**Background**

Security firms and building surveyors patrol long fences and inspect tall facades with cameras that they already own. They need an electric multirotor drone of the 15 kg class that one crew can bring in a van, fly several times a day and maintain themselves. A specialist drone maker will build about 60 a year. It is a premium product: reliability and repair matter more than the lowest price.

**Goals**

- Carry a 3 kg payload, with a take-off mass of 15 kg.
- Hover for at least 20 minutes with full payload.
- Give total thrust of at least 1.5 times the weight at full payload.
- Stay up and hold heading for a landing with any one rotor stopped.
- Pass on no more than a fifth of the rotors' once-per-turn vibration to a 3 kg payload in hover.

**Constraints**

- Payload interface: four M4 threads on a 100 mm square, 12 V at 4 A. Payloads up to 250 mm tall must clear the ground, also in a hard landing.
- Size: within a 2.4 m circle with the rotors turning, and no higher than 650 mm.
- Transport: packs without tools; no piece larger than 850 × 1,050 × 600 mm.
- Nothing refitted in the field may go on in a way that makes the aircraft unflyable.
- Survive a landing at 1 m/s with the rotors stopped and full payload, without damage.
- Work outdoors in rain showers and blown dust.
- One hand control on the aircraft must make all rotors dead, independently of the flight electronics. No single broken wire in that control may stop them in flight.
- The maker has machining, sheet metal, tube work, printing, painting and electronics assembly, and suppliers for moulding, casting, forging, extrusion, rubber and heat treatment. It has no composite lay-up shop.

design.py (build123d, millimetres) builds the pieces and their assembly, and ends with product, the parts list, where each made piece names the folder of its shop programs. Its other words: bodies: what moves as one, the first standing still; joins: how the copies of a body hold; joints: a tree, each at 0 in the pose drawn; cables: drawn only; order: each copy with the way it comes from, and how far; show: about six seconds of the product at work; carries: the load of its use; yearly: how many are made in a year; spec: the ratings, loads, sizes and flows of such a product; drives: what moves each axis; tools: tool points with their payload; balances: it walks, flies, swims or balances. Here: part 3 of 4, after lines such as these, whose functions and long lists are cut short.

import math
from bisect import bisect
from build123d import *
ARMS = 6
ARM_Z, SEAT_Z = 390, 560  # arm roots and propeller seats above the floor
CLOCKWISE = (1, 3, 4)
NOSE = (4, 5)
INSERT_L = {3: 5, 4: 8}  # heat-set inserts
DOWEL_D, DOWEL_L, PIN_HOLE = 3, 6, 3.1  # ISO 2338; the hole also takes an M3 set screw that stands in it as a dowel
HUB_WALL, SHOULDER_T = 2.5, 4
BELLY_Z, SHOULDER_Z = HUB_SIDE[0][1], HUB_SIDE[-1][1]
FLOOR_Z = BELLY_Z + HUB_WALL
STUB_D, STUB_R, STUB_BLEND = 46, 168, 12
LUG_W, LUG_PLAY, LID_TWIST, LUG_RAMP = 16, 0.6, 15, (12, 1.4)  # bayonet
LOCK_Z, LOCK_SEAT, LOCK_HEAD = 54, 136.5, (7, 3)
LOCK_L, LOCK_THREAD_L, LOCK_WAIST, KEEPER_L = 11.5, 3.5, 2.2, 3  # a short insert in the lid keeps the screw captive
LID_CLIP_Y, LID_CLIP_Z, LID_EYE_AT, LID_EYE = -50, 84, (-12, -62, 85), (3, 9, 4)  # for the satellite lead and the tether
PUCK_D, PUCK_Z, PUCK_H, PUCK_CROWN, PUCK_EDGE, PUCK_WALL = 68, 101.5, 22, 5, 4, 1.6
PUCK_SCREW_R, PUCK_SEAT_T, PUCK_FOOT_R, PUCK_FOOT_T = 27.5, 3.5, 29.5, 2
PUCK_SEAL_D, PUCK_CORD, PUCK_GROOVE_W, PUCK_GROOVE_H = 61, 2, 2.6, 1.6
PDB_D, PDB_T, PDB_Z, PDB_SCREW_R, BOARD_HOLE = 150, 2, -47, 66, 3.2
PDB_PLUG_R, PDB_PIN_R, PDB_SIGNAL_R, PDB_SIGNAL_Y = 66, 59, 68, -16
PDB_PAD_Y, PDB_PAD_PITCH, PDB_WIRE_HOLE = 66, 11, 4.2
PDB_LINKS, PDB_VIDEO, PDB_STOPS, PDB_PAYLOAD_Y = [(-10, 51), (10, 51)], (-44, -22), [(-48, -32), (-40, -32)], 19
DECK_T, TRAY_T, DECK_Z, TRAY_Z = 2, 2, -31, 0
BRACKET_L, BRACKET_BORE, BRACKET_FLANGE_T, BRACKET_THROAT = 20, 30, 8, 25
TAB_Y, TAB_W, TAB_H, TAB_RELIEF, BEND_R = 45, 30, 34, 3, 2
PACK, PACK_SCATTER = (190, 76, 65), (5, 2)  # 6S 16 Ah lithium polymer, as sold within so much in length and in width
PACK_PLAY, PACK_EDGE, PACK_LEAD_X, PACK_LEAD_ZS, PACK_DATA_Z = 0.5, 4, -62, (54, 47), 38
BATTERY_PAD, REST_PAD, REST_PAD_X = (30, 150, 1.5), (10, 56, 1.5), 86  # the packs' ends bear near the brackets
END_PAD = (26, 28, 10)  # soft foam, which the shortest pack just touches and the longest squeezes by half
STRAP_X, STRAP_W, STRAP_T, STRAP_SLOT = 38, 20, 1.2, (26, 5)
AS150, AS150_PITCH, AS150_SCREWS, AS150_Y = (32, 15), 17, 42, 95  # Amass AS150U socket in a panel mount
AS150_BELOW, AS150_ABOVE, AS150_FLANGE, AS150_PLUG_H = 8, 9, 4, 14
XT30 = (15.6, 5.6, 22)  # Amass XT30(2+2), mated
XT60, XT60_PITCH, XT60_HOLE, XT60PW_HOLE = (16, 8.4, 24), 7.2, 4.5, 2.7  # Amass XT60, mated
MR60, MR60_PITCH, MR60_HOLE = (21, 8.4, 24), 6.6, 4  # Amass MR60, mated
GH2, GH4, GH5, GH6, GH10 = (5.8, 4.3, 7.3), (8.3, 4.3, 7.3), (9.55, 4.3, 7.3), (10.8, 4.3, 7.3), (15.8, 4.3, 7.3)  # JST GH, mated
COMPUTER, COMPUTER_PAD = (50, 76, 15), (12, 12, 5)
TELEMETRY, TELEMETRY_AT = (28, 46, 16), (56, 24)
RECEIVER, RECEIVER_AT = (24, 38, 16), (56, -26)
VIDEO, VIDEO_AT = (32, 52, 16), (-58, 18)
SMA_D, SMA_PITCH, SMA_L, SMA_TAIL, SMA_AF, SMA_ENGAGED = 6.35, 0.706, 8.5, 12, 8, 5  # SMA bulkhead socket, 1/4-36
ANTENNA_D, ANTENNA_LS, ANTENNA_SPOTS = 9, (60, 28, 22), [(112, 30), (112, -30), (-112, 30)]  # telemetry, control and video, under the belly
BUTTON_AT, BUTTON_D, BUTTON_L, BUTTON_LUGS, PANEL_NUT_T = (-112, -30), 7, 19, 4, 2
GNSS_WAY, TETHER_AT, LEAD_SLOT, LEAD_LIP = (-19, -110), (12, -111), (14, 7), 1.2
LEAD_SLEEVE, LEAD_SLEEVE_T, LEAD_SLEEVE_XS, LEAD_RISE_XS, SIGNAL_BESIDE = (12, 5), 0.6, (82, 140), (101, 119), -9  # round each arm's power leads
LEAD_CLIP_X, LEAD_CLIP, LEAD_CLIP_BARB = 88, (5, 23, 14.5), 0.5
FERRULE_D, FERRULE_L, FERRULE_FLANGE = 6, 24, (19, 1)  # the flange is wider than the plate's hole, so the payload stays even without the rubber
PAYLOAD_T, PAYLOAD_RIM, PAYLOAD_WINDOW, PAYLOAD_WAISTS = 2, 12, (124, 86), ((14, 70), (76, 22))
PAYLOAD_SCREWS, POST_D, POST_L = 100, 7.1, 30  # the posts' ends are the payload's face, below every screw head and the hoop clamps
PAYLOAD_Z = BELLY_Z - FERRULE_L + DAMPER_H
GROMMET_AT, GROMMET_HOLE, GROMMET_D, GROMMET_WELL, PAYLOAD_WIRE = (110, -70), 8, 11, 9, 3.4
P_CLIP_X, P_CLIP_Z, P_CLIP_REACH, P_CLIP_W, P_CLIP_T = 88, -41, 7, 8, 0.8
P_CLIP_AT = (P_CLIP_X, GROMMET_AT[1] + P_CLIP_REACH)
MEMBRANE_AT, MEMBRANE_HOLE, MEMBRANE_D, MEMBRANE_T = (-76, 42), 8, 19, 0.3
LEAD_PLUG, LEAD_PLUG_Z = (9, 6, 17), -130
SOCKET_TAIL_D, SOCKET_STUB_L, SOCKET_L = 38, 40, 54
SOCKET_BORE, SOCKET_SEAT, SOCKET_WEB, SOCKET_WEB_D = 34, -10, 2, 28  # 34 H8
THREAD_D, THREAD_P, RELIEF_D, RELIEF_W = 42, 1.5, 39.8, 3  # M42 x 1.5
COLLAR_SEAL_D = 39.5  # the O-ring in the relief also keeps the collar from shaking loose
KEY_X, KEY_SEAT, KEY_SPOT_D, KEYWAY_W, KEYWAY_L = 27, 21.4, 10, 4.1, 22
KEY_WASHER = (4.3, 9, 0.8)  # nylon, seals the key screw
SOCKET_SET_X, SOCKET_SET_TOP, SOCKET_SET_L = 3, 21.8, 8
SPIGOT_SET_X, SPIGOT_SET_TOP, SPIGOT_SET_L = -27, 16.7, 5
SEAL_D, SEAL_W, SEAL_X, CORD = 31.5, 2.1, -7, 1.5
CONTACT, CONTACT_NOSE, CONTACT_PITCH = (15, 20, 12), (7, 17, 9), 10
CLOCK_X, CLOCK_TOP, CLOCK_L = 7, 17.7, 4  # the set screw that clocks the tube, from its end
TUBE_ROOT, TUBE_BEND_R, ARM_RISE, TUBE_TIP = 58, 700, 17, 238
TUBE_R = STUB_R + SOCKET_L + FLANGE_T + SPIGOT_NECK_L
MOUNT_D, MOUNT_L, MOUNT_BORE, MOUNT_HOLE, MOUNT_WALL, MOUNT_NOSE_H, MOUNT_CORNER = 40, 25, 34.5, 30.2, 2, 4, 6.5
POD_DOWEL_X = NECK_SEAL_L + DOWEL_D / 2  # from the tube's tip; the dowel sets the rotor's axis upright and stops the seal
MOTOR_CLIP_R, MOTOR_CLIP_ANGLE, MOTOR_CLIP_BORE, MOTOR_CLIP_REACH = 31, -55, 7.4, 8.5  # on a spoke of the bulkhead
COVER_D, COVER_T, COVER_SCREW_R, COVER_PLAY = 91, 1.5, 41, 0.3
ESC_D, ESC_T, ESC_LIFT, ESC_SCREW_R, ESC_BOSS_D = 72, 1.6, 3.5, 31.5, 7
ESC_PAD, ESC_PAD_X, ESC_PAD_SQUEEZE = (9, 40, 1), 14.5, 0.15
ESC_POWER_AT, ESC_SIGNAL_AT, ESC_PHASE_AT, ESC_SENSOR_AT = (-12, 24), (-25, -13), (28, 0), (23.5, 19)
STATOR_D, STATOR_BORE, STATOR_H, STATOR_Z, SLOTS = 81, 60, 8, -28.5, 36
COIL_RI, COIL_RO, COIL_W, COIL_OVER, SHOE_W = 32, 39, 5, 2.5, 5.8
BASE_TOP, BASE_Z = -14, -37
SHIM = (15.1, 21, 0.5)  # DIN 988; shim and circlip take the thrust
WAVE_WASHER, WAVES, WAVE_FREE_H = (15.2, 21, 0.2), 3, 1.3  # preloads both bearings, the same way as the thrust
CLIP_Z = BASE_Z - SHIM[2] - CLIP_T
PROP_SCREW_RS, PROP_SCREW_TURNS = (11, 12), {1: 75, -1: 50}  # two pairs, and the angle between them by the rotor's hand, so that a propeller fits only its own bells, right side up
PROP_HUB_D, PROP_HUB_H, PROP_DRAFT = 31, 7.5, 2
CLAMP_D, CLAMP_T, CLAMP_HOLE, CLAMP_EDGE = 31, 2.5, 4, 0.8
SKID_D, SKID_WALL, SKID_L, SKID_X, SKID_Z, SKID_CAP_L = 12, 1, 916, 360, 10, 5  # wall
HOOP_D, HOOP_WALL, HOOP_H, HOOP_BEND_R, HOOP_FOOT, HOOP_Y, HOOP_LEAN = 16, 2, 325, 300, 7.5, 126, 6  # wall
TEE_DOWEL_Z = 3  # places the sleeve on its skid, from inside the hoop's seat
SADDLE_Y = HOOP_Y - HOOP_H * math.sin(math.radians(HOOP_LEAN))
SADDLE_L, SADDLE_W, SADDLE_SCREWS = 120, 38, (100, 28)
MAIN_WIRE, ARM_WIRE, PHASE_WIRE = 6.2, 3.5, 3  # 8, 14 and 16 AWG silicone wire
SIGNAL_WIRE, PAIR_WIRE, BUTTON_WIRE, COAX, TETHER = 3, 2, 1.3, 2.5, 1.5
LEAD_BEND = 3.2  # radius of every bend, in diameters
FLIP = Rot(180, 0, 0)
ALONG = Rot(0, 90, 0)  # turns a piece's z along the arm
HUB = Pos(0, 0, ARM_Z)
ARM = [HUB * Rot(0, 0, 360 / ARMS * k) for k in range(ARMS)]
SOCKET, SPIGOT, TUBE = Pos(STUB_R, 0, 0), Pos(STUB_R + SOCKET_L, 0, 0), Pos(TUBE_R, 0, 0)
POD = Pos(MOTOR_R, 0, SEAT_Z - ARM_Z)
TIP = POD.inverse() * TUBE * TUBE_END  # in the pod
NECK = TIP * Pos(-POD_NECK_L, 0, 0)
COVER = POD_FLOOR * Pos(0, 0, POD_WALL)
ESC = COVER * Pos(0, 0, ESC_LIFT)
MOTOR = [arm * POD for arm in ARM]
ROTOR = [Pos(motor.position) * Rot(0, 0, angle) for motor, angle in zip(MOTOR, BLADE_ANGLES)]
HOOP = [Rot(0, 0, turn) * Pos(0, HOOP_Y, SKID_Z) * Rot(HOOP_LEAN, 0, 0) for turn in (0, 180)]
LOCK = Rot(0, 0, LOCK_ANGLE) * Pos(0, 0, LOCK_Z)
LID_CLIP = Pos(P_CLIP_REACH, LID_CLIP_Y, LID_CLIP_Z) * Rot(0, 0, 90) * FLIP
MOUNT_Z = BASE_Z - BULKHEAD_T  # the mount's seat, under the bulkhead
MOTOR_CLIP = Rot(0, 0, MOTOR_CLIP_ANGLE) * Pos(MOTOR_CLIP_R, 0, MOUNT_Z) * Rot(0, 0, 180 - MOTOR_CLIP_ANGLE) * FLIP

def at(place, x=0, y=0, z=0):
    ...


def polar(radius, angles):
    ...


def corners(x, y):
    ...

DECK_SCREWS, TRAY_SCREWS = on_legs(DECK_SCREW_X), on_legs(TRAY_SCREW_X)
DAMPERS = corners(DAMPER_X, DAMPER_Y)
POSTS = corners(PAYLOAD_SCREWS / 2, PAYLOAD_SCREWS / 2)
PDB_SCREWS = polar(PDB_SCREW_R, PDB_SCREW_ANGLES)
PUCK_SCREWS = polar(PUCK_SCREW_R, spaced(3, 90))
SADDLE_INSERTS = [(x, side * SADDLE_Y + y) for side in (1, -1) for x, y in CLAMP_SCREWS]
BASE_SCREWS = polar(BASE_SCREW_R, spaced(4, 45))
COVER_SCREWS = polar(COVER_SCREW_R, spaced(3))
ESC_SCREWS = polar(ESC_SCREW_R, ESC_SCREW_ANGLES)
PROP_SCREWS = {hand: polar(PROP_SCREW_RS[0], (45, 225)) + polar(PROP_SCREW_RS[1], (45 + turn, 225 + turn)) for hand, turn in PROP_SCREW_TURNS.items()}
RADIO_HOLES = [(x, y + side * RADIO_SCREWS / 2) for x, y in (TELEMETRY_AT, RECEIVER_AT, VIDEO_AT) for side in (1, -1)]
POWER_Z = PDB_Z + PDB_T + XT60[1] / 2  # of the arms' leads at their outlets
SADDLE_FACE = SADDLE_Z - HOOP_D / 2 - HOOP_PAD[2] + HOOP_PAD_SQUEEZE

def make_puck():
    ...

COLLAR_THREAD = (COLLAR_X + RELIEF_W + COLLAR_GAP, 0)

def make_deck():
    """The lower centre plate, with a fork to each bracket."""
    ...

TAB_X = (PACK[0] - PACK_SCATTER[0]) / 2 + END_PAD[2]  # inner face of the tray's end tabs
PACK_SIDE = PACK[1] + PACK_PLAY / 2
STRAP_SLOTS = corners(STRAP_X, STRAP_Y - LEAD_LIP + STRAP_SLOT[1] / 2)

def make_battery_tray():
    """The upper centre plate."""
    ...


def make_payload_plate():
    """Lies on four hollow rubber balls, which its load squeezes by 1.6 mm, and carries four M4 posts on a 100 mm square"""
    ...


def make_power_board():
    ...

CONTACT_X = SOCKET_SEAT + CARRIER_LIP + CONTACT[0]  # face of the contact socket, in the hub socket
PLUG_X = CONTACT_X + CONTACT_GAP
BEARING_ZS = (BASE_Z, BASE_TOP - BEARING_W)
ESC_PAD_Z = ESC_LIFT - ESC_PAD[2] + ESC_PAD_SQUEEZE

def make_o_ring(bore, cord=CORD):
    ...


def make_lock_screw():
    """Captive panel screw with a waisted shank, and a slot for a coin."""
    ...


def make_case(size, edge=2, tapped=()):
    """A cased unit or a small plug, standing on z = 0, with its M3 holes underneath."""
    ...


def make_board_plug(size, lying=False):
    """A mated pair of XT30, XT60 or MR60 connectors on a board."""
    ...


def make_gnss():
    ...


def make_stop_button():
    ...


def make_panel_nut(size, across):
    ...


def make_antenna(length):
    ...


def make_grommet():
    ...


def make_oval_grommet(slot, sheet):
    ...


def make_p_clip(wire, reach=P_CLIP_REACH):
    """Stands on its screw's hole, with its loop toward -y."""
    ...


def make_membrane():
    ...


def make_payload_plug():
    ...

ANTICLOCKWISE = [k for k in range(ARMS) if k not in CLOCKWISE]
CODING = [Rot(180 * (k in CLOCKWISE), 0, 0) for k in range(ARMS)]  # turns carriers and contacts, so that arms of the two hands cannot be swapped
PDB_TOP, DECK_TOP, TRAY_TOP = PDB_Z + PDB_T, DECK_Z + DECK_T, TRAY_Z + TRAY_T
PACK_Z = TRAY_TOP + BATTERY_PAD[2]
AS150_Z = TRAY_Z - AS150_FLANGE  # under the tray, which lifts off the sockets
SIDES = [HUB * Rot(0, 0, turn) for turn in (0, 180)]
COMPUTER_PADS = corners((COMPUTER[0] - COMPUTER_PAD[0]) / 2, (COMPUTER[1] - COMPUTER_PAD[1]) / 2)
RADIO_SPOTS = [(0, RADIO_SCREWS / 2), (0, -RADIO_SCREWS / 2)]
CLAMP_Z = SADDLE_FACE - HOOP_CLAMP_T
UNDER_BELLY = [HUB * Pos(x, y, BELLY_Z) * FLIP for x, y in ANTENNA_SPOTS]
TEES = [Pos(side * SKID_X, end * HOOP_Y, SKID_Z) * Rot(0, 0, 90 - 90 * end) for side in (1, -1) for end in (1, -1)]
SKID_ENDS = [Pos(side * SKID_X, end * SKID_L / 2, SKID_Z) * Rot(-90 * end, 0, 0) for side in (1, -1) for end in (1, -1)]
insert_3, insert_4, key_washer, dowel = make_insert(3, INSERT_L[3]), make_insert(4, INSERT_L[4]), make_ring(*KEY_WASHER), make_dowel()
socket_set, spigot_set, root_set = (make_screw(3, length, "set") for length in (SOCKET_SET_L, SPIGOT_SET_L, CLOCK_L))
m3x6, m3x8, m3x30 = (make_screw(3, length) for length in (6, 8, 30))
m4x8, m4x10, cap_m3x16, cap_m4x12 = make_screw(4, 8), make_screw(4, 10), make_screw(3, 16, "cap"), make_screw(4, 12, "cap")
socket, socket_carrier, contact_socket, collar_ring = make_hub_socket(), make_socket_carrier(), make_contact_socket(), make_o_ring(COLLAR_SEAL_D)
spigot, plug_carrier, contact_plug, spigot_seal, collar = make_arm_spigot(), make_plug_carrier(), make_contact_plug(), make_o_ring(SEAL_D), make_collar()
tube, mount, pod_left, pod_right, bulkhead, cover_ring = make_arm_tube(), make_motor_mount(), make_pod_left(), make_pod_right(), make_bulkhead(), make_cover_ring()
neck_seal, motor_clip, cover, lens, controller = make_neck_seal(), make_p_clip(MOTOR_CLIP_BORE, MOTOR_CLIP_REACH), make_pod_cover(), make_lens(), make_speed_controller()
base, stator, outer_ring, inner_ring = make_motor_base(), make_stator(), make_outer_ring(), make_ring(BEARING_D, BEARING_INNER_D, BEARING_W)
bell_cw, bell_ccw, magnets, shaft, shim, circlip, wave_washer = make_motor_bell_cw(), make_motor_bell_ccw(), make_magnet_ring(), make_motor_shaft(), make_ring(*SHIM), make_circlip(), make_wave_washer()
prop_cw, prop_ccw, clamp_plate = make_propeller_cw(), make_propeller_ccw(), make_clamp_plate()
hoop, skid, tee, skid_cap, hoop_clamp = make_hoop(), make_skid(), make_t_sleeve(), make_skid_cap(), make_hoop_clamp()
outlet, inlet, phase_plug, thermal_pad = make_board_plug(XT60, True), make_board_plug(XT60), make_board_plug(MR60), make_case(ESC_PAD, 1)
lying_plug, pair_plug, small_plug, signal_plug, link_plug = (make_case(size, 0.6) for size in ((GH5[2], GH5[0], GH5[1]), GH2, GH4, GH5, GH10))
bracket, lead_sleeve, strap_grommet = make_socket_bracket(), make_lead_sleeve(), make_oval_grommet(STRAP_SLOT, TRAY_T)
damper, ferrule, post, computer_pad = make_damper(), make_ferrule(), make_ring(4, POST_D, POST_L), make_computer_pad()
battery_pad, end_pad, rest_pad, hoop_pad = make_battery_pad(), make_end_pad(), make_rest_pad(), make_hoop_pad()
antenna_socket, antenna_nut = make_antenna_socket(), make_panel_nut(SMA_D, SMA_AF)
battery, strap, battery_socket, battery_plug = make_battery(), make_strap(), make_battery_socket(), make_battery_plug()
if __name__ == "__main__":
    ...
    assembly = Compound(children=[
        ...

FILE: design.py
        HUB * LOCK * Pos(LOCK_SEAT, 0, 0) * ALONG * make_lock_screw(),  # Lock screw-1
        HUB * LID_CLIP * insert_3,  # Lid insert-1
        HUB * LID_CLIP * make_p_clip(SIGNAL_WIRE),  # Lid clip-1
        HUB * LID_CLIP * Pos(0, 0, 2 * P_CLIP_T) * m3x6,  # Lid clip screw-1
        HUB * Pos(0, 0, PUCK_Z) * make_puck(),  # Puck-1
        HUB * Pos(0, 0, PUCK_Z - PUCK_GROOVE_H / 2) * make_o_ring(PUCK_SEAL_D, PUCK_CORD),  # Puck O-ring-1
        HUB * Pos(0, 0, PUCK_Z) * make_gnss(),  # Satellite receiver-1
        *[HUB * Pos(x, y, PUCK_Z) * FLIP * insert_3 for x, y in PUCK_SCREWS],  # Puck insert
        *[HUB * Pos(x, y, PUCK_Z - PUCK_SEAT_T) * FLIP * m3x8 for x, y in PUCK_SCREWS],  # Puck screw
        HUB * Pos(0, 0, PDB_Z) * make_power_board(),  # Power board-1
        *[HUB * Pos(x, y, PDB_TOP) * m3x6 for x, y in PDB_SCREWS],  # Power board screw
        *[arm * Pos(PDB_PLUG_R, 0, PDB_TOP) * outlet for arm in ARM],  # Arm outlet
        *[arm * Pos(PDB_SIGNAL_R, PDB_SIGNAL_Y, PDB_TOP) * lying_plug for arm in ARM],  # Signal outlet
        ARM[-1] * Pos(PDB_PLUG_R, PDB_PAYLOAD_Y, PDB_TOP) * make_board_plug(XT30, True),  # Payload outlet-1
        HUB * Pos(*PDB_VIDEO, PDB_TOP) * small_plug,  # Video outlet-1
        *[HUB * Pos(x, y, PDB_TOP) * pair_plug for x, y in PDB_STOPS],  # Stop outlet
        *[HUB * Pos(x, y, PDB_TOP) * link_plug for x, y in PDB_LINKS],  # Computer outlet
        HUB * Pos(*BUTTON_AT, BELLY_Z) * FLIP * make_stop_button(),  # Stop button-1
        HUB * Pos(*BUTTON_AT, BELLY_Z) * FLIP * make_panel_nut(BUTTON_D, 10),  # Button nut-1
        *[place * antenna_socket for place in UNDER_BELLY],  # Antenna socket
        *[place * antenna_nut for place in UNDER_BELLY],  # Antenna nut
        UNDER_BELLY[0] * Pos(0, 0, SMA_L - SMA_ENGAGED) * make_antenna(ANTENNA_LS[0]),  # Telemetry antenna-1
        UNDER_BELLY[1] * Pos(0, 0, SMA_L - SMA_ENGAGED) * make_antenna(ANTENNA_LS[1]),  # Control antenna-1
        UNDER_BELLY[2] * Pos(0, 0, SMA_L - SMA_ENGAGED) * make_antenna(ANTENNA_LS[2]),  # Video antenna-1
        HUB * Pos(*GROMMET_AT, BELLY_Z) * make_grommet(),  # Grommet-1
        HUB * Pos(*GROMMET_AT, LEAD_PLUG_Z) * make_payload_plug(),  # Payload plug-1
        HUB * Pos(*P_CLIP_AT, P_CLIP_Z) * make_p_clip(PAYLOAD_WIRE),  # Cable clip-1
        HUB * Pos(*P_CLIP_AT, P_CLIP_Z + 2 * P_CLIP_T) * m3x6,  # Cable clip screw-1
        HUB * Pos(*MEMBRANE_AT, FLOOR_Z) * make_membrane(),  # Vent membrane-1
        HUB * Pos(0, 0, DECK_Z) * make_deck(),  # Deck-1
        *[HUB * Pos(x, y, DECK_TOP) * computer_pad for x, y in COMPUTER_PADS],  # Computer pad
        HUB * Pos(0, 0, DECK_TOP + COMPUTER_PAD[2]) * make_case(COMPUTER, 3),  # Flight computer-1
        HUB * Pos(*TELEMETRY_AT, DECK_TOP) * make_case(TELEMETRY, tapped=RADIO_SPOTS),  # Telemetry radio-1
        HUB * Pos(*RECEIVER_AT, DECK_TOP) * make_case(RECEIVER, tapped=RADIO_SPOTS),  # Control receiver-1
        HUB * Pos(*VIDEO_AT, DECK_TOP) * make_case(VIDEO, tapped=RADIO_SPOTS),  # Video radio-1

        *[HUB * Pos(x, y, DECK_Z) * FLIP * m3x6 for x, y in RADIO_HOLES],  # Radio screw
        *[HUB * Pos(x, y, DECK_TOP) * m4x8 for x, y in DECK_SCREWS],  # Deck screw
        HUB * Pos(0, 0, TRAY_Z) * make_battery_tray(),  # Battery tray-1
        HUB * Pos(*GNSS_WAY, TRAY_Z) * make_oval_grommet(LEAD_SLOT, TRAY_T),  # Tray grommet-1
        *[HUB * Pos(x, y, TRAY_Z) * strap_grommet for x, y in STRAP_SLOTS],  # Strap grommet
        *[side * Pos(STRAP_X, 0, TRAY_TOP) * battery_pad for side in SIDES],  # Battery pad
        *[side * Pos(TAB_X, y, TRAY_Z + TAB_H - END_PAD[0] / 2) * Rot(0, -90, 0) * end_pad for side in SIDES for y in (TAB_Y, -TAB_Y)],  # End pad
        *[HUB * Pos(x, y, TRAY_TOP) * rest_pad for x, y in corners(REST_PAD_X, PACK[1] / 2)],  # Rest pad
        *[HUB * Pos(x, y, TRAY_TOP) * m4x8 for x, y in TRAY_SCREWS],  # Tray screw
        *[side * Pos(0, AS150_Y, AS150_Z) * battery_socket for side in SIDES],  # Battery socket
        *[HUB * Pos(x, y, TRAY_TOP) * m3x6 for x, y in corners(AS150_SCREWS / 2, AS150_Y)],  # Battery socket screw
        *[side * Pos(0, AS150_Y, AS150_Z + AS150_ABOVE) * battery_plug for side in SIDES],  # Battery plug
        *[side * Pos(0, PACK_SIDE - PACK[1] / 2, PACK_Z) * battery for side in SIDES],  # Battery
        *[side * Pos(STRAP_X, 0, TRAY_Z) * strap for side in SIDES],  # Strap
        *[HUB * Pos(x, y, PAYLOAD_Z) * damper for x, y in DAMPERS],  # Damper
        *[HUB * Pos(x, y, BELLY_Z - FERRULE_L) * ferrule for x, y in DAMPERS],  # Damper ferrule
        HUB * Pos(0, 0, PAYLOAD_Z) * make_payload_plate(),  # Payload plate-1
        *[HUB * Pos(x, y, PAYLOAD_Z + PAYLOAD_T) * FLIP * post for x, y in POSTS],  # Payload post
        *[HUB * Pos(x, y, BELLY_Z - FERRULE_L - FERRULE_FLANGE[1]) * FLIP * m3x30 for x, y in DAMPERS],  # Damper screw
        *[place * hoop for place in HOOP],  # Hoop
        *[Pos(side * SKID_X, 0, SKID_Z) * skid for side in (1, -1)],  # Skid
        *[place * tee for place in TEES],  # T-sleeve
        *[place * Rot(HOOP_LEAN, 0, 0) * Pos(0, 0, TEE_DOWEL_Z) * dowel for place in TEES],  # Skid dowel
        *[place * skid_cap for place in SKID_ENDS],  # Skid cap
        *[side * Pos(0, SADDLE_Y, CLAMP_Z) * hoop_clamp for side in SIDES],  # Hoop clamp
        *[side * Pos(end * SADDLE_SCREWS[0] / 2, SADDLE_Y, SADDLE_FACE) * hoop_pad for side in SIDES for end in (1, -1)],  # Hoop pad
        *[HUB * Pos(x, y, CLAMP_Z) * FLIP * m4x10 for x, y in SADDLE_INSERTS],  # Hoop clamp screw
        *[arm * SOCKET * socket for arm in ARM],  # Hub socket
        *[arm * bracket for arm in ARM],  # Socket bracket
        *[arm * lead_sleeve for arm in ARM],  # Lead sleeve
        *[arm * SOCKET * turn * socket_carrier for arm, turn in zip(ARM, CODING)],  # Socket carrier
        *[arm * SOCKET * Pos(CONTACT_X, 0, 0) * turn * contact_socket for arm, turn in zip(ARM, CODING)],  # Contact socket
        *[arm * SOCKET * Pos(SOCKET_SET_X, 0, -SOCKET_SET_TOP) * FLIP * socket_set for arm in ARM],  # Socket set screw
        *[arm * SOCKET * Pos(KEY_X, 0, KEY_SEAT) * key_washer for arm in ARM],  # Key washer
        *[arm * SOCKET * Pos(KEY_X, 0, KEY_SEAT + KEY_WASHER[2]) * m4x8 for arm in ARM],  # Key screw
        *[arm * SOCKET * Pos(SOCKET_STUB_L + RELIEF_W - 1, 0, 0) * ALONG * collar_ring for arm in ARM],  # Collar O-ring
        *[arm * SPIGOT * spigot for arm in ARM],  # Arm spigot
        *[arm * SPIGOT * turn * plug_carrier for arm, turn in zip(ARM, CODING)],  # Plug carrier
        *[arm * SOCKET * Pos(PLUG_X, 0, 0) * turn * contact_plug for arm, turn in zip(ARM, CODING)],  # Contact plug
        *[arm * SPIGOT * Pos(SPIGOT_SET_X, 0, -SPIGOT_SET_TOP) * FLIP * spigot_set for arm in ARM],  # Spigot set screw
        *[arm * SPIGOT * Pos(SEAL_X, 0, 0) * ALONG * spigot_seal for arm in ARM],  # Spigot O-ring
        *[arm * SPIGOT * collar for arm in ARM],  # Collar
        *[arm * TUBE * tube for arm in ARM],  # Arm tube
        *[arm * TUBE * Pos(CLOCK_X, 0, -CLOCK_TOP) * FLIP * root_set for arm in ARM],  # Root screw
        *[MOTOR[k] * pod_left for k in range(ARMS) if k not in NOSE],  # Pod left
        *[MOTOR[k] * pod_right for k in range(ARMS) if k not in NOSE],  # Pod right
        *[MOTOR[k] * pod_left for k in NOSE],  # Nose pod left
        *[MOTOR[k] * pod_right for k in NOSE],  # Nose pod right
        *[motor * Pos(0, 0, MOUNT_Z) * bulkhead for motor in MOTOR],  # Bulkhead
        *[motor * COVER * cover_ring for motor in MOTOR],  # Cover ring
        *[motor * mount for motor in MOTOR],  # Motor mount
        *[motor * TIP * Pos(-POD_DOWEL_X, 0, -MOUNT_D / 2) * dowel for motor in MOTOR],  # Pod dowel
        *[motor * TIP * neck_seal for motor in MOTOR],  # Neck seal
        *[motor * MOTOR_CLIP * motor_clip for motor in MOTOR],  # Motor clip
        *[motor * MOTOR_CLIP * Pos(0, 0, 2 * P_CLIP_T) * m3x6 for motor in MOTOR],  # Motor clip screw
        *[motor * base for motor in MOTOR],  # Motor base
        *[motor * Pos(x, y, MOUNT_Z - MOUNT_WALL) * FLIP * cap_m4x12 for motor in MOTOR for x, y in BASE_SCREWS],  # Motor screw
        *[motor * stator for motor in MOTOR],  # Stator
        *[motor * Pos(0, 0, z) * outer_ring for motor in MOTOR for z in BEARING_ZS],  # Bearing outer ring
        *[rotor * Pos(0, 0, z) * inner_ring for rotor in ROTOR for z in BEARING_ZS],  # Bearing inner ring
        *[ROTOR[k] * bell_cw for k in CLOCKWISE],  # Motor bell CW
        *[ROTOR[k] * bell_ccw for k in ANTICLOCKWISE],  # Motor bell CCW
        *[rotor * magnets for rotor in ROTOR],  # Magnet ring
        *[rotor * shaft for rotor in ROTOR],  # Motor shaft
        *[rotor * Pos(0, 0, BASE_TOP) * wave_washer for rotor in ROTOR],  # Wave washer
        *[rotor * Pos(0, 0, BASE_Z - SHIM[2]) * shim for rotor in ROTOR],  # Shim
        *[rotor * Pos(0, 0, CLIP_Z) * circlip for rotor in ROTOR],  # Circlip
        *[ROTOR[k] * prop_cw for k in CLOCKWISE],  # Propeller CW
        *[ROTOR[k] * prop_ccw for k in ANTICLOCKWISE],  # Propeller CCW
        *[rotor * Pos(0, 0, PROP_HUB_H) * clamp_plate for rotor in ROTOR],  # Clamp plate
        *[ROTOR[k] * Pos(x, y, PROP_HUB_H + CLAMP_T) * cap_m3x16 for k in range(ARMS) for x, y in PROP_SCREWS[-1 if k in CLOCKWISE else 1]],  # Propeller screw
        *[motor * COVER * cover for motor in MOTOR],  # Pod cover
        *[motor * COVER * lens for motor in MOTOR],  # Lens
        *[motor * COVER * Pos(ESC_PAD_X, 0, ESC_PAD_Z) * thermal_pad for motor in MOTOR],  # Thermal pad
        *[motor * ESC * controller for motor in MOTOR],  # Speed controller
        *[motor * ESC * Pos(x, y, ESC_T) * m3x6 for motor in MOTOR for x, y in ESC_SCREWS],  # Controller screw
        *[motor * ESC * Pos(*ESC_POWER_AT, ESC_T) * inlet for motor in MOTOR],  # Power inlet
        *[motor * ESC * Pos(*ESC_PHASE_AT, ESC_T) * Rot(0, 0, 90) * phase_plug for motor in MOTOR],  # Phase plug
        *[motor * ESC * Pos(*ESC_SIGNAL_AT, ESC_T) * Rot(0, 0, 90) * signal_plug for motor in MOTOR],  # Signal inlet
        *[motor * ESC * Pos(*ESC_SENSOR_AT, ESC_T) * pair_plug for motor in MOTOR],  # Sensor inlet
        *[motor * COVER * Pos(x, y, -COVER_T) * FLIP * m3x6 for motor in MOTOR for x, y in COVER_SCREWS],  # Cover screw
    ])


# ================================================================ wiring
# loops in a pod, which let its cover come 70 mm off with every plug still in: straight out of the seal or the clip, corners, and straight into the plug
POWER_LOOPS = [(8, [(15, 25, -73), (-15, 50, -66)], 13), (30, [(15, 23, -63), (-6, 31, -51)], 14)]
SIGNAL_LOOP = (19, [(5, -17, -75), (-18, -37, -72), (-32, -42, -89)], 13)
MOTOR_LOOPS = [(9, [(34, -21, -80), (33, 14, -58), (20, 9, -51)], 16), (15, [(27, -14, -57), (44, -13, -79), (48, 18, -56)], 16),
               (10, [(40, -25, -69), (36, 6, -83), (36, 24, -56)], 12), (8, [(42, 16, -90), (41, 29, -62), (27, 31, -69)], 17)]
COIL_ENDS, BUNDLE = [(240, 1, -1), (250, 1, 1), (270, -1, -1), (280, -1, 1)], 1.55  # where a lead leaves the winding, and its side and level in the clip
SLACK_WAVES, SLACK_PITCH, SLACK_RISE = 6, 30, 17  # in the tube: 50 mm, so that the plug carrier can be drawn out of the spigot
LID_LOOP = [(*GNSS_WAY, 62), (-74, -86, 62), (-74, -86, 14), (-26, -86, 14), (-26, -90, 60), (-24, -84, 74)]  # lies beside the packs; the lid can be laid on the arms
TETHER_LOOP = [(*TETHER_AT, 50), (-6, -112, 50), (-6, -106, 10), (-34, -96, 10), (-36, -96, 70), (-26, -62, 80)]  # shorter than that lead
PORT_Z = DECK_TOP + COMPUTER_PAD[2] + 6  # of the sockets in the cases of flight computer and radios
RED, BLACK, GREY, BLUE = "red rubber", "black rubber", "grey rubber", "blue rubber"


def lead(diameter, finish, points, radii=None):
    """A cable along straight runs between points, with a round bend at each corner."""
    points = [Vector(p) for p in points]
    ways = [(b - a).normalized() for a, b in zip(points, points[1:])]
    through = [(points[0], ways[0])]
    for k, (corner, before, after) in enumerate(zip(points[1:], ways, ways[1:])):
        radius, half = (radii or {}).get(k, LEAD_BEND * diameter), math.radians(before.get_angle(after)) / 2
        reach, middle = radius * math.tan(half), corner + (after - before).normalized() * radius * (1 / math.cos(half) - 1)
        through += [(corner - before * reach, before), *[(middle, (before + after).normalized())] * (half > 0.5), (corner + after * reach, after)]
    through.append((points[-1], ways[-1]))
    return {"d": diameter, "finish": finish, "through": [["frame", [round(v, 2) for v in p], [round(v, 4) for v in way]] for p, way in through]}


def arm_leads(arm):
    """From the power board to the hub socket, from the plug to the speed controller, and on to the stator."""
    socket, board, pod = arm * SOCKET, arm * POD * ESC, arm * POD
    back, front = CONTACT_X - CONTACT[0], PLUG_X + CONTACT[0]
    knee = TUBE_R + TUBE_ROOT + TUBE_BEND_R * math.tan(math.radians(ARM_RISE / 2))
    (foot, top), end, signal_z, leads = LEAD_RISE_XS, LEAD_SLEEVE_XS[1], PDB_TOP + GH4[1] / 2, []

    def looped(start, loop, x, y, height):
        run, turns, drop = loop
        return [at(start, run), *(at(pod, *p) for p in turns), *(at(board, x, y, ESC_T + height + up) for up in (drop, 0))]

    def out_to_pod(y, *loop):
        last = -SLACK_PITCH - SLACK_WAVES * SLACK_PITCH
        waves = [(last, 0), *((last + (k + 0.5) * SLACK_PITCH, SLACK_RISE * (-1) ** k) for k in range(SLACK_WAVES)), (-SLACK_PITCH, 0)]
        return [at(socket, front, y), at(arm, knee, y), *(at(pod * TIP, x, y, z) for x, z in waves), *looped(pod * TIP * Pos(0, y, 0), *loop)]

    for side, finish, loop in zip((1, -1), (RED, BLACK), POWER_LOOPS):
        pin, y = side * XT60_PITCH / 2, side * CONTACT_PITCH / 2
        run = [(PDB_PLUG_R + XT60[2] / 2, pin, POWER_Z), (foot, pin, POWER_Z), (top, pin), (end + 4, pin), (end + 12, y)]
        leads.append(lead(ARM_WIRE, finish, [*(at(arm, *p) for p in run), at(socket, back, y)]))
        leads.append(lead(ARM_WIRE, finish, out_to_pod(y, loop, ESC_POWER_AT[0] - pin, ESC_POWER_AT[1], XT60[2]), {0: TUBE_BEND_R}))
    over = LEAD_SLEEVE[1] / 2 + SIGNAL_WIRE / 2 + 0.3  # the signal lead lies beside the sleeve in the clip, and then on top of it
    run = [(PDB_SIGNAL_R + GH4[2] / 2, PDB_SIGNAL_Y, signal_z), (PDB_D / 2 + 1, PDB_SIGNAL_Y, signal_z), (LEAD_CLIP_X - 4.5, SIGNAL_BESIDE, POWER_Z), (foot - 2, SIGNAL_BESIDE, POWER_Z),
           ((foot + top) / 2 - 4, -6, POWER_Z / 2 + 2), (top - 3, 0, over), (end + 6, 0, over)]
    leads.append(lead(SIGNAL_WIRE, GREY, [*(at(arm, *p) for p in run), at(socket, back, 0, 2.5)]))
    leads.append(lead(SIGNAL_WIRE, GREY, out_to_pod(0, SIGNAL_LOOP, *ESC_SIGNAL_AT, GH4[2]), {0: TUBE_BEND_R}))
    phases = [(PHASE_WIRE, BLUE, (ESC_PHASE_AT[0], k * MR60_PITCH, MR60[2])) for k in (-1, 0, 1)]
    clip = at(MOTOR_CLIP, -P_CLIP_W / 2, -MOTOR_CLIP_REACH, MOTOR_CLIP_BORE / 2 + P_CLIP_T)
    for (size, finish, plug), (angle, side, level), loop in zip([*phases, (PAIR_WIRE, GREY, (*ESC_SENSOR_AT, GH2[2]))], COIL_ENDS, MOTOR_LOOPS):  # the last is the winding's thermistor
        (x, y), = polar((COIL_RI + COIL_RO) / 2, [angle])
        held = pod * Pos(clip + (0, side * BUNDLE, level * BUNDLE))
        leads.append(lead(size, finish, [at(pod, x, y, STATOR_Z - COIL_OVER), at(held, x - clip.X), *looped(held, loop, *plug)]))
    return leads


def battery_leads(side):
    """From a pack to its plug, and from its socket down to the power board; its data lead goes on to the flight computer."""
    leads, pad_z, deck_z, end = [], PDB_TOP + MAIN_WIRE / 2, DECK_TOP + SIGNAL_WIRE / 2 + 0.1, COMPUTER[1] / 2
    plug_z, socket_z, pack_y = AS150_Z + AS150_ABOVE + AS150_PLUG_H, AS150_Z - AS150_BELOW, PACK_SIDE - 1.5
    for way, z, finish in zip((1, -1), PACK_LEAD_ZS, (RED, BLACK)):
        x = way * AS150_PITCH / 2
        leads.append(lead(MAIN_WIRE, finish, [at(side, *p) for p in ((PACK_LEAD_X, pack_y, z), (PACK_LEAD_X, AS150_Y, z), (x, AS150_Y, z), (x, AS150_Y, plug_z))]))
        leads.append(lead(MAIN_WIRE, finish, [at(side, *p) for p in ((x, AS150_Y, socket_z), (x, AS150_Y, pad_z), (way * PDB_PAD_PITCH / 2, PDB_PAD_Y, pad_z))]))
    data = [[(pack_y, PACK_DATA_Z), (AS150_Y, PACK_DATA_Z), (AS150_Y, plug_z)], [(AS150_Y, socket_z), (AS150_Y, deck_z), (end + 22, deck_z), (end + 8, PORT_Z), (end, PORT_Z)]]
    return leads + [lead(SIGNAL_WIRE, GREY, [at(side, 0, y, z) for y, z in run]) for run in data]


def hub_leads():
    """Between the flight computer and its power, radios and sensors; to the antennas, the stop circuit and the payload; and the lid's tether."""
    z, side, end, plug_top = PORT_Z, COMPUTER[0] / 2, COMPUTER[1] / 2, PDB_TOP + GH4[2]
    runs = [(SIGNAL_WIRE, GREY, [(x, y, plug_top), (x, y, z + 4), (x, y + 25, z + 4), (4 * x, y + 25, z + 2), (2 * x, y, z), (2 * x, end, z)]) for x, y in PDB_LINKS]
    for (width, _, _), (x, y), spot in zip((TELEMETRY, RECEIVER, VIDEO), (TELEMETRY_AT, RECEIVER_AT, VIDEO_AT), ANTENNA_SPOTS):
        half = math.copysign(width / 2, x)
        runs += [(SIGNAL_WIRE, GREY, [(math.copysign(side, x), y, z), (x - half, y, z)]), (COAX, BLACK, [(x + half, y, z), (*spot, z), (*spot, BELLY_Z + SMA_TAIL)])]
    runs.append((SIGNAL_WIRE, GREY, [(*PDB_VIDEO, plug_top), (*PDB_VIDEO, z), (PDB_VIDEO[0] - 6, VIDEO_AT[1] - VIDEO[1] / 2, z)]))
    lid_z = LID_CLIP_Z - P_CLIP_T - SIGNAL_WIRE / 2
    runs.append((SIGNAL_WIRE, GREY, [(-15, -end, z), (-15, -end - 12, z), (*GNSS_WAY, z), *LID_LOOP, (0, LID_CLIP_Y - 2 * P_CLIP_W, lid_z), (0, 0, lid_z), (0, 0, PUCK_Z - GH6[2])]))
    runs.append((TETHER, "black fabric", [(*TETHER_AT, TRAY_Z), *TETHER_LOOP, (LID_EYE_AT[0] - 8, *LID_EYE_AT[1:]), LID_EYE_AT]))  # knotted at both ends
    for loop, (x, y) in zip((1, -1), PDB_STOPS):
        for side, finish in ((1, RED), (-1, BLACK)):
            lug, pin, level = (BUTTON_AT[0] + side * BUTTON_LUGS / 2, BUTTON_AT[1] + loop * BUTTON_LUGS / 2), (x - side * 0.7, y), z - 2 * loop - side
            runs.append((BUTTON_WIRE, finish, [(*lug, BELLY_Z + BUTTON_L), (*lug, level), (*pin, level), (*pin, plug_top)]))
    leads = [lead(size, finish, [at(HUB, *p) for p in run]) for size, finish, run in runs]
    outlet = ARM[-1] * Pos(PDB_PLUG_R + XT30[2] / 2, PDB_PAYLOAD_Y, PDB_TOP + XT30[1] / 2)
    clip_z = P_CLIP_Z + P_CLIP_T + PAYLOAD_WIRE / 2
    run = [(P_CLIP_X - P_CLIP_W, GROMMET_AT[1], clip_z), (*GROMMET_AT, clip_z), (*GROMMET_AT, LEAD_PLUG_Z)]
    return [*leads, lead(PAYLOAD_WIRE, GREY, [at(outlet), at(outlet, 14), *(at(HUB, *p) for p in run)])]


# ================================================================ bodies, joins and order of assembly
def every(name, count, first=1):
    return [f"{name}-{n}" for n in range(first, first + count)]


def of_arm(name, k, count=1):
    return every(name, count, k * count + 1)


def pod_of(k):
    return [f"Nose pod {side}-{NOSE.index(k) + 1}" if k in NOSE else f"Pod {side}-{k + 1}" for side in ("left", "right")]


def handed(name, k):
    return f"{name} CW-{CLOCKWISE.index(k) + 1}" if k in CLOCKWISE else f"{name} CCW-{ANTICLOCKWISE.index(k) + 1}"


def rotor_copies(k):
    singles = ("Magnet ring", "Motor shaft", "Wave washer", "Shim", "Circlip", "Clamp plate")
    return [handed("Motor bell", k), *(f"{name}-{k + 1}" for name in singles), handed("Propeller", k), *of_arm("Bearing inner ring", k, 2), *of_arm("Propeller screw", k, 4)]


ESC_PLUGS = ("Power inlet", "Phase plug", "Signal inlet", "Sensor inlet")


def arm_joins(k):
    pairs = [("Socket carrier", "Contact socket", "glue"), ("Plug carrier", "Contact plug", "glue"), ("Arm spigot", "Arm tube", "glue"), ("Socket bracket", "Hub socket", "glue"),
             ("Motor mount", "Arm tube", "glue"), ("Pod dowel", "Motor mount", "glue"), ("Bulkhead", "Motor mount", "glue"), ("Neck seal", "Arm tube", "press"),
             ("Motor base", "Stator", "press"), ("Circlip", "Motor shaft", "snap"), ("Pod cover", "Lens", "glue"),

             ("Pod cover", "Thermal pad", "glue"),  # it is only tacky, and the board's screws squeeze it
             *(("Speed controller", plug, "solder") for plug in ESC_PLUGS)]  # the board's half of each mated pair; the lead's half unplugs
    n, pod, bell = k + 1, pod_of(k), handed("Motor bell", k)
    return [[bell, f"Magnet ring-{n}", "glue"], [bell, f"Motor shaft-{n}", "press"],  # the bell is shrunk on hot
            *([f"{a}-{n}", f"{b}-{n}", how] for a, b, how in pairs), [f"Hub socket-{n}", "Hub shell-1", "glue"], [f"Lead sleeve-{n}", "Hub shell-1", "snap"],
            [*pod, "glue"], *([half, f"{other}-{n}", "glue"] for half in pod for other in ("Arm tube", "Bulkhead", "Cover ring")),
            *([ring, f"Motor base-{n}", "press"] for ring in of_arm("Bearing outer ring", k, 2))]


BOARD_PLUGS = [*every("Arm outlet", ARMS), *every("Signal outlet", ARMS), "Payload outlet-1", "Video outlet-1", *every("Stop outlet", 2), *every("Computer outlet", 2)]
HUB_JOINS = [
    # knurled inserts, melted in with a hot tip
    *([insert, "Hub shell-1", "press"] for insert in every("Hub insert", 11) + every("Belly insert", 4) + every("Saddle insert", 8) + ["Lock insert-1"]),
    *([insert, "Puck-1", "press"] for insert in every("Puck insert", 3)), *([insert, "Lid-1", "press"] for insert in ("Lid insert-1", "Keeper insert-1")),
    *([plug, "Power board-1", "solder"] for plug in BOARD_PLUGS),  # the board's half of each mated pair; the lead's half unplugs
    *([post, "Payload plate-1", "press"] for post in every("Payload post", 4)),  # clinched: the sheet flows into the shank's undercut
    *([f"Battery plug-{n}", f"Battery socket-{n}", "press"] for n in (1, 2)),  # held by its sprung contacts, and pulled by hand
    *([f"Strap-{n}", other, "tie"] for n, slots in ((1, (1, 4)), (2, (2, 3)))  # drawn tight and closed by hook and loop
      for other in (*(f"Strap grommet-{slot}" for slot in slots), "Battery-1", "Battery-2")),
    *([f"T-sleeve-{n + 1}", other, "glue"] for n in range(4) for other in (f"Skid-{n // 2 + 1}", f"Hoop-{n % 2 + 1}", f"Skid dowel-{n + 1}")),
    *([f"Skid cap-{n + 1}", f"Skid-{n // 2 + 1}", "press"] for n in range(4)),
    ["Grommet-1", "Hub shell-1", "snap"], *([grommet, "Battery tray-1", "snap"] for grommet in ["Tray grommet-1", *every("Strap grommet", 4)]),
    *([damper, "Payload plate-1", "snap"] for damper in every("Damper", 4)),
    # these stick by adhesive film or tape, and peel off for changing
    ["Lid gasket-1", "Hub shell-1", "glue"], ["Nose mark-1", "Hub shell-1", "glue"], ["Glide tape-1", "Lid-1", "glue"], ["Satellite receiver-1", "Lid-1", "glue"], ["Vent membrane-1", "Hub shell-1", "glue"],
    *([pad, other, "glue"] for pad in every("Computer pad", 4) for other in ("Deck-1", "Flight computer-1")),
    *([pad, "Battery tray-1", "glue"] for pad in every("Battery pad", 2) + every("End pad", 4) + every("Rest pad", 4)),
    *([f"Hoop pad-{n + 1}", f"Hoop clamp-{n // 2 + 1}", "glue"] for n in range(4))]
TOP, BOTTOM, TAIL = (0, 0, 1), (0, 0, -1), (0, 1, 0)


def way(direction, length=1):
    return [round(length * v, 6) for v in direction]


def put(copies, source=None, travel=30, **more):
    step = {"put": [copies] if isinstance(copies, str) else copies}
    return step | ({"from": way(source), "travel": travel} if source else {}) | more


def group(name, *steps):
    return {"group": name, "steps": list(steps)}


def socket_steps(k):
    n, out = k + 1, Plane(ARM[k]).x_dir
    return [group(f"socket {n}", put(f"Socket carrier-{n}"), put(f"Contact socket-{n}", out), put(f"Hub socket-{n}", -out, 80), put(f"Socket set screw-{n}", BOTTOM),
                  put(f"Key washer-{n}", TOP), put(f"Key screw-{n}", TOP), put(f"Collar O-ring-{n}", out)),
            put(f"@socket {n}", out, 60), put(f"Socket bracket-{n}", path=[way(-out, BRACKET_L + 13), way(TOP, 110)])]


def arm_steps(k):
    n, (left, right), out, across = k + 1, pod_of(k), Plane(ARM[k]).x_dir, Plane(ARM[k]).y_dir
    neck, floor = Plane(MOTOR[k] * NECK), Plane(MOTOR[k] * COVER).z_dir
    lower, upper = ([f"Bearing {ring} ring-{2 * k + place}" for ring in ("outer", "inner")] for place in (1, 2))
    return [
        group(f"rotor {n}", put(handed("Motor bell", k)), put(f"Motor shaft-{n}", TOP, 50), put(f"Magnet ring-{n}", BOTTOM),  # then it is balanced on two planes
              put(f"Wave washer-{n}", BOTTOM, 40)),
        group(f"motor {n}", put(f"Motor base-{n}"), put(lower, BOTTOM), put(upper, TOP), put(f"Stator-{n}", TOP), put(f"@rotor {n}", TOP, 40),
              put(f"Shim-{n}", BOTTOM), put(f"Circlip-{n}", BOTTOM)),
        group(f"controller {n}", put(f"Speed controller-{n}"), put([f"{plug}-{n}" for plug in ESC_PLUGS], floor)),
        group(f"pod cover {n}", put(f"Pod cover-{n}"), put([f"Lens-{n}", f"Thermal pad-{n}"], floor), put(f"@controller {n}", floor), put(of_arm("Controller screw", k, 3), floor)),
        group(f"root {n}", put(f"Arm spigot-{n}"), put(f"Spigot O-ring-{n}", -out, 50), put(f"Collar-{n}", out, 70)),
        group(f"harness {n}", put(f"Plug carrier-{n}"), put(f"Contact plug-{n}", -out)),  # made up on the bench, with both pod plugs, which pass the carrier's window
        group(f"arm {n}", put(f"Arm tube-{n}"), put(f"Motor mount-{n}", neck.x_dir, 40), put(f"Pod dowel-{n}", -neck.z_dir),
              put(f"Bulkhead-{n}", TOP),  # it cures on a plug through both pilot holes
              put(left, across, 60), put(f"Cover ring-{n}", -across, 110), put(right, -across, 60),
              put(f"@root {n}", -out, 50), put(f"Root screw-{n}", BOTTOM),
              put(f"@harness {n}", -out, 50), put(f"Spigot set screw-{n}", BOTTOM),  # drawn through the cured and painted arm on a cord, pod plugs first; it comes out the same way
              put(f"Neck seal-{n}", path=[way(neck.x_dir, 20), way(BOTTOM, 80)]),
              put(f"@motor {n}", TOP, 40), put(of_arm("Motor screw", k, 4), BOTTOM, 110),
              put(f"Motor clip-{n}", path=[way(BOTTOM, 30), way(across, 10), way(BOTTOM, 60)]), put(f"Motor clip screw-{n}", BOTTOM, 90),
              put(f"@pod cover {n}", -floor, 50), put(of_arm("Cover screw", k, 3), -floor)),
        put(f"@arm {n}", out, 70)]  # the collar, turned by hand, draws it in the last 10 mm and jacks it out again


LEG = [Plane(place).z_dir for place in HOOP]


def skid_steps(n):
    return [group(f"skid {n}", put(f"Skid-{n}"), put(f"T-sleeve-{2 * n - 1}", (0, 1, 0), 380), put(f"T-sleeve-{2 * n}", (0, -1, 0), 380),
                  *(put(dowel, leg, 40) for dowel, leg in zip(of_arm("Skid dowel", n - 1, 2), LEG)))]


ORDER = [  # each lead goes in with the pieces that it joins, and every screw but the lid's lock screw is set with threadlocker
    put("Hub shell-1"), put(every("Hub insert", 11), TOP, 120), put(every("Belly insert", 4) + every("Saddle insert", 8), BOTTOM), put("Lock insert-1", TAIL), put("Nose mark-1", (0, -1, 0)),
    put("Grommet-1", BOTTOM), put(["Stop button-1", "Vent membrane-1", *every("Antenna socket", 3)], TOP, 120), put(["Button nut-1", *every("Antenna nut", 3)], BOTTOM),
    *skid_steps(1), *skid_steps(2),
    group("landing gear", put(["@skid 1", "@skid 2"]), put("Hoop-1", LEG[0]), put("Hoop-2", LEG[1]),
          put(["Skid cap-1", "Skid cap-3"], (0, 1, 0)), put(["Skid cap-2", "Skid cap-4"], (0, -1, 0))),
    *(group(f"clamp {n}", put(f"Hoop clamp-{n}"), put(of_arm("Hoop pad", n - 1, 2), TOP)) for n in (1, 2)),
    put("@landing gear", BOTTOM), put(["@clamp 1", "@clamp 2"], BOTTOM), put(every("Hoop clamp screw", 8), BOTTOM),  # the gear's bonds cure clamped here, on a flat table
    *(step for k in range(ARMS) for step in socket_steps(k)),  # sockets and brackets cure in one jig, which holds them as deck and tray will
    group("power board", put("Power board-1"), put(BOARD_PLUGS, TOP)), put("@power board", TOP, 120), put(every("Power board screw", 4), TOP, 120),
    put(every("Lead sleeve", ARMS), TOP, in_place="threaded"),  # on the arms' leads, which are plugged in and snapped into the floor's clips
    put("Payload plug-1", BOTTOM), put("Cable clip-1", TOP, 120), put("Cable clip screw-1", TOP, 120),
    group("payload plate", put("Payload plate-1"), put(every("Payload post", 4), TOP, 40), put(every("Damper", 4), BOTTOM), put(every("Damper ferrule", 4), BOTTOM)),
    put("@payload plate", BOTTOM), put(every("Damper screw", 4), BOTTOM),
    group("deck", put("Deck-1"), put([*every("Computer pad", 4), "Telemetry radio-1", "Control receiver-1", "Video radio-1"], TOP), put(every("Radio screw", 6), BOTTOM), put("Flight computer-1", TOP)),
    put("@deck", TOP, 100), put(every("Deck screw", 2 * ARMS), TOP, 100),  # then its leads are plugged in, through its windows
    put(every("Battery socket", 2), TOP, 100),  # they are on the power board's leads, and lean outward while the deck goes by
    group("tray", put("Battery tray-1"), put(["Tray grommet-1", *every("Strap grommet", 4), *every("Battery pad", 2), *every("End pad", 4), *every("Rest pad", 4)], TOP)),
    put("@tray", TOP, 90), put(every("Tray screw", 2 * ARMS) + every("Battery socket screw", 4), TOP, 80),
    put("Lid gasket-1", TOP), put("Stiffening ring-1", TOP), put(every("Ring screw", 6), TOP),
    *(step for k in range(ARMS) for step in arm_steps(k)),
    put([f"{name} antenna-1" for name in ("Telemetry", "Control", "Video")], BOTTOM),
    put([handed("Propeller", k) for k in range(ARMS)], TOP), put(every("Clamp plate", ARMS), TOP), put(every("Propeller screw", 4 * ARMS), TOP),
    put(every("Battery", 2), TOP, 80), put(every("Strap", 2), in_place="threaded"), put(every("Battery plug", 2), TOP, 70),  # the straps came in with the tray, open, through its grommets
    group("puck", put("Puck-1"), put(every("Puck insert", 3), BOTTOM)),
    group("lid", put("Lid-1"), put(["Lid insert-1", "Glide tape-1"], BOTTOM, 50), put("Keeper insert-1", TAIL), put(["Satellite receiver-1", "Puck O-ring-1"], TOP),
          put("@puck", TOP), put([*every("Puck screw", 3), "Lid clip-1"], BOTTOM, 60), put("Lid clip screw-1", BOTTOM, 60)),
    put("@lid", TOP, 40, turn={"at": [0, 0, ARM_Z], "axis": [0, 0, 1], "angle": LID_TWIST}), put("Lock screw-1", TAIL)]


def made(folder, material, finish, **more):
    return {"folder": folder, "material": material, "finish": finish} | more


def unit(name, finish, material, grams, **more):
    return {"bought": name, "finish": finish, "material": material, "grams": grams} | more


def thread(size, pitch, start, end, male=False):
    return {"male": male, "d": size, "pitch": pitch, "from": list(start), "to": list(end)}


def standard(name, *pieces, **more):
    return {piece: {"bought": name} | more for piece in pieces}


ALUMINIUM, SHEET, HARD_TUBE, NYLON = "aluminium 6061-T6", "aluminium 5052-H32", "aluminium 7075-T6", "PA12"
SILVER, ANODISED = "#c3c6cc paint", "black anodised"  # the silver is mica, not metal flake, so the satellite receiver works through the puck
DARK = {"finish": "blackened steel"}

RADIO_THREADS = [thread(3, 0.5, (x, y, 0), (x, y, INSERT_L[3])) for x, y in RADIO_SPOTS]
MOTOR_KIT = "frameless brushless outrunner motor 8108, 36 slots, 42 poles, 100 rpm/V, 48 V 900 W, thermistor in the winding"  # sold as two loose parts
ISOLATOR = "hollow damping ball 24 x 18 for a 15 mm hole, 40 Shore A, 4.7 N/mm, with its flanged M3 ferrule"
SPEED = 3300 * 6  # degrees a second at full power

product = {
    "name": "Six-rotor inspection drone",
    "yearly": 60,
    "balances": True,  # it flies
    "pieces": {
        "Hub shell": made("hub_shell", NYLON, SILVER),
        "Lid": made("lid", NYLON, SILVER),
        "Puck": made("puck", NYLON, SILVER),
        "Lid gasket": made("lid_gasket", "foam", "black rubber"),
        "Stiffening ring": made("stiffening_ring", ALUMINIUM, "aluminium"),
        "Deck": made("deck", SHEET, ANODISED),
        "Battery tray": made("battery_tray", SHEET, ANODISED),
        "Payload plate": made("payload_plate", ALUMINIUM, ANODISED),
        "Computer pad": made("computer_pad", "foam", "grey rubber"),
        **{name: made(name.lower().replace(" ", "_"), "rubber EPDM", "black rubber") for name in ("Battery pad", "Rest pad", "Hoop pad")},
        "End pad": made("end_pad", "foam", "grey rubber"),
        "Power board": made("power_board", "FR4", "green"),
        "Hoop": made("hoop", HARD_TUBE, ANODISED),
        "Skid": made("skid", HARD_TUBE, ANODISED),
        "T-sleeve": made("t_sleeve", NYLON, "black plastic"),
        "Hoop clamp": made("hoop_clamp", ALUMINIUM, ANODISED),
        "Hub socket": made("hub_socket", ALUMINIUM, SILVER, threads=[
            thread(THREAD_D, THREAD_P, (SOCKET_L, 0, 0), (SOCKET_STUB_L + RELIEF_W, 0, 0), True),
            thread(4, 0.7, (KEY_X, 0, KEY_SEAT), (KEY_X, 0, SOCKET_BORE / 2)), thread(3, 0.5, (SOCKET_SET_X, 0, -STUB_D / 2), (SOCKET_SET_X, 0, -SOCKET_BORE / 2))]),
        "Socket bracket": made("socket_bracket", ALUMINIUM, "aluminium"),
        "Socket carrier": made("socket_carrier", NYLON, "black plastic"),
        "Plug carrier": made("plug_carrier", NYLON, "black plastic"),
        "Arm spigot": made("arm_spigot", ALUMINIUM, "aluminium"),
        "Collar": made("collar", ALUMINIUM, ANODISED, threads=[thread(THREAD_D, THREAD_P, (COLLAR_THREAD[0], 0, 0), (COLLAR_THREAD[1], 0, 0))]),
        "Arm tube": made("arm_tube", ALUMINIUM, SILVER),
        **{f"Pod {side}": made(f"pod_{side}", "PC-ABS", SILVER) for side in ("left", "right")},
        **{f"Nose pod {side}": made(f"pod_{side}", "PC-ABS", "#b8140f paint") for side in ("left", "right")},
        "Bulkhead": made("bulkhead", ALUMINIUM, "aluminium"),
        "Cover ring": made("cover_ring", ALUMINIUM, "aluminium"),
        "Motor mount": made("motor_mount", ALUMINIUM, "aluminium"),
        "Motor base": made("motor_base", ALUMINIUM, "aluminium"),
        **{f"Motor bell {hand}": made(f"motor_bell_{hand.lower()}", ALUMINIUM, ANODISED) for hand in ("CW", "CCW")},
        "Motor shaft": made("motor_shaft", "stainless steel 420", "stainless steel"),
        "Clamp plate": made("clamp_plate", ALUMINIUM, ANODISED),
        "Pod cover": made("pod_cover", ALUMINIUM, "aluminium"),
        "Lens": made("lens", "acrylic", "clear"),
        "Speed controller": made("speed_controller", "FR4", "green"),
        **{f"Propeller {hand}": unit(f"balanced carbon propeller 26.5 x 10, {hand}, bore 10, drilled to order for two M3 on 22 and two on 24, {turn} degrees further anticlockwise from above, to 4500 rpm", "#2c2c2c plastic", "carbon fibre", 85)
           for hand, turn in (("CW", PROP_SCREW_TURNS[-1]), ("CCW", PROP_SCREW_TURNS[1]))},
        "Nose mark": unit("self-adhesive red reflective film 63 x 16", "red plastic", "PET", 0.4),
        "Stator": unit(MOTOR_KIT, "copper", "copper", 105),
        "Magnet ring": unit(MOTOR_KIT, "steel", "steel", 50),
        **standard("BEARING 6902", "Bearing outer ring", "Bearing inner ring"),
        "Shim": unit("shim ring DIN 988 15 x 21 x 0.5", "steel", "steel", 0.7),
        "Wave washer": unit(f"bearing preload washer 15.2 x 21 x 0.2, three waves, {WAVE_FREE_H} high when free", "steel", "spring steel", 0.26, flexible=True),
        "Neck seal": unit("slit, ribbed sealing plug 34 x 8 for three cables, with pull tab", "black rubber", "rubber EPDM", 8),
        "Lead sleeve": unit("silicone-coated glass sleeving 8 x 0.6, 80 long", "black rubber", "silicone", 1.6),
        "Circlip": unit("circlip DIN 471 15 x 1", "blackened steel", "spring steel", 0.8, flexible=True),
        "Thermal pad": unit("thermal pad 40 x 9 x 1, 6 W/mK", "grey rubber", "silicone", 1),
        "Contact socket": unit("keyed connector socket, 2 x 40 A + 5 signal contacts", "yellow plastic", "PA6", 7),
        "Contact plug": unit("keyed connector plug, 2 x 40 A + 5 signal contacts", "yellow plastic", "PA6", 6),
        "Arm outlet": unit("XT60PW connector pair, 60 A", "yellow plastic", "PA6", 7),
        "Power inlet": unit("XT60 connector pair, 60 A", "yellow plastic", "PA6", 7),
        "Phase plug": unit("MR60 connector pair, 3 x 60 A", "yellow plastic", "PA6", 9),
        "Payload outlet": unit("XT30(2+2)PW connector pair, 15 A and 2 signal contacts", "yellow plastic", "PA6", 3),
        "Signal outlet": unit("JST GH connector pair, 5 pins, side entry", "white plastic", "PA6", 0.4),
        **{name: unit("JST GH connector pair, 2 pins, top entry", "white plastic", "PA6", 0.3) for name in ("Sensor inlet", "Stop outlet")},
        "Signal inlet": unit("JST GH connector pair, 5 pins, top entry", "white plastic", "PA6", 0.4),
        "Video outlet": unit("JST GH connector pair, 4 pins, top entry", "white plastic", "PA6", 0.4),
        "Computer outlet": unit("JST GH connector pair, 10 pins, top entry", "white plastic", "PA6", 0.8),
        "Battery": unit("lithium polymer battery pack 6S 22.2 V 16 Ah with fuse, thermistor and a protection board that cuts charging and reports each cell by isolated CAN", "dark blue plastic", "lithium polymer", 1950),
        "Battery socket": unit("AS150U panel socket, 150 A peak, 4 signal contacts", "black plastic", "PA6", 20, threads=[thread(3, 0.5, (x, 0, 0), (x, 0, AS150_FLANGE)) for x in (AS150_SCREWS / 2, -AS150_SCREWS / 2)]),
        "Battery plug": unit("AS150U anti-spark plug, 150 A peak, 4 signal contacts", "black plastic", "PA6", 16),
        "Strap": unit("hook-and-loop battery strap 20 x 600", "red fabric", "fabric", 11),
        "Flight computer": unit("flight controller with three inertial sensors and barometer, 5 V 2.5 W", "dark grey plastic", "ABS", 60),
        "Telemetry radio": unit("telemetry radio 915 MHz with coaxial lead, 5 V 1 W", "black plastic", "ABS", 24, threads=RADIO_THREADS),
        "Control receiver": unit("radio control receiver 2.4 GHz with coaxial lead, 5 V 0.5 W", "black plastic", "ABS", 14, threads=RADIO_THREADS),
        "Video radio": unit("video transmitter 5.8 GHz with coaxial lead, 12 V 3 W", "aluminium", "aluminium", 38, threads=RADIO_THREADS),
        "Satellite receiver": unit("GNSS receiver with patch antenna, compass and JST GH plug, 5 V 0.5 W", "light grey plastic", "ABS", 28),
        "Antenna socket": unit("SMA bulkhead socket", "brass", "brass", 3, threads=[thread(SMA_D, SMA_PITCH, (0, 0, SMA_L), (0, 0, -HUB_WALL), True)]),
        "Antenna nut": unit("SMA panel nut", "brass", "brass", 0.4, threads=[thread(SMA_D, SMA_PITCH, (0, 0, 0), (0, 0, PANEL_NUT_T))]),
        **{f"{name} antenna": unit(f"stub antenna {band}, SMA", "black plastic", "TPE", grams, threads=[thread(SMA_D, SMA_PITCH, (0, 0, 0), (0, 0, SMA_ENGAGED))])
           for name, band, grams in (("Telemetry", "915 MHz", 7), ("Control", "2.4 GHz", 4), ("Video", "5.8 GHz", 4))},
        "Stop button": unit("sealed latching push button switch M7 x 0.75, two break contacts, 24 V 0.5 A", "red plastic", "PA6", 3, threads=[thread(BUTTON_D, 0.75, (0, 0, 4), (0, 0, -HUB_WALL), True)]),
        "Button nut": unit("panel nut M7 x 0.75", "nickel", "brass", 0.8, threads=[thread(BUTTON_D, 0.75, (0, 0, 0), (0, 0, PANEL_NUT_T))]),
        "Grommet": unit("slit cable grommet for an 8 mm hole", "black rubber", "rubber EPDM", 0.5),
        **{name: unit(f"nylon P-clip for a {wire} mm cable, M3", "white plastic", "PA6", 0.3) for name, wire in (("Cable clip", PAYLOAD_WIRE), ("Lid clip", SIGNAL_WIRE))},
        "Motor clip": unit(f"nylon P-clip for a {MOTOR_CLIP_BORE} mm bundle, M3", "white plastic", "PA6", 0.4),
        "Glide tape": unit("self-adhesive glass-cloth tape 2 x 0.25, faced with PTFE", "black plastic", "glass cloth", 1),
        "Lock screw": unit("captive panel screw M3 with coin slot and nylon patch", "blackened steel", "stainless steel 304", 1.2, threads=[thread(3, 0.5, (0, 0, LOCK_THREAD_L - LOCK_L), (0, 0, -LOCK_L), True)]),
        "Vent membrane": unit("self-adhesive waterproof vent membrane, 19 mm", "white plastic", "PET", 0.1),
        **{name: unit(f"oval grommet for a {slot[0]} x {slot[1]} slot in 2 mm sheet", "black rubber", "rubber EPDM", 0.5) for name, slot in (("Tray grommet", LEAD_SLOT), ("Strap grommet", STRAP_SLOT))},
        "Payload plug": unit("payload cable plug, 2 x 5 A and 2 signal contacts", "black plastic", "PA6", 2),
        "Damper": unit(ISOLATOR, "black rubber", "silicone", 3),
        "Damper ferrule": unit(ISOLATOR, "stainless steel", "stainless steel 304", 6),
        "Skid cap": unit("ribbed rubber tube plug for 12 x 1 tube", "black rubber", "rubber EPDM", 1.7),
        "Payload post": {"bought": f"STANDOFF M4x{POST_L}"},
        "Collar O-ring": {"bought": f"ORING {COLLAR_SEAL_D}x{CORD}"},
        "Puck O-ring": {"bought": f"ORING {PUCK_SEAL_D}x{PUCK_CORD}"},
        "Key washer": {"bought": "NYLON M4", "finish": "black plastic"},
        "Spigot O-ring": {"bought": f"ORING {SEAL_D}x{CORD}"},
        **standard("INSERT M3x5", "Hub insert", "Belly insert", "Lock insert", "Lid insert", "Puck insert"),
        **standard(f"INSERT M3x{KEEPER_L}", "Keeper insert"),
        **standard(f"ISO2338 {DOWEL_D}x{DOWEL_L}", "Pod dowel", "Skid dowel"),
        **standard("INSERT M4x8", "Saddle insert"),
        **standard("ISO7380 M3x6", "Ring screw", "Radio screw", "Power board screw", "Battery socket screw", "Controller screw", "Cover screw", "Cable clip screw", "Lid clip screw", "Motor clip screw"),
        **standard("ISO7380 M3x8", "Puck screw"),
        **standard("ISO7380 M3x30", "Damper screw"),
        **standard("ISO7380 M4x8", "Deck screw", "Tray screw"),
        **standard("ISO7380 M4x8", "Key screw", **DARK),
        **standard("ISO7380 M4x10", "Hoop clamp screw", **DARK),
        **standard("ISO4762 M3x16", "Propeller screw", **DARK),
        **standard("ISO4762 M4x12", "Motor screw"),
        **standard(f"ISO4026 M3x{CLOCK_L}", "Root screw"),
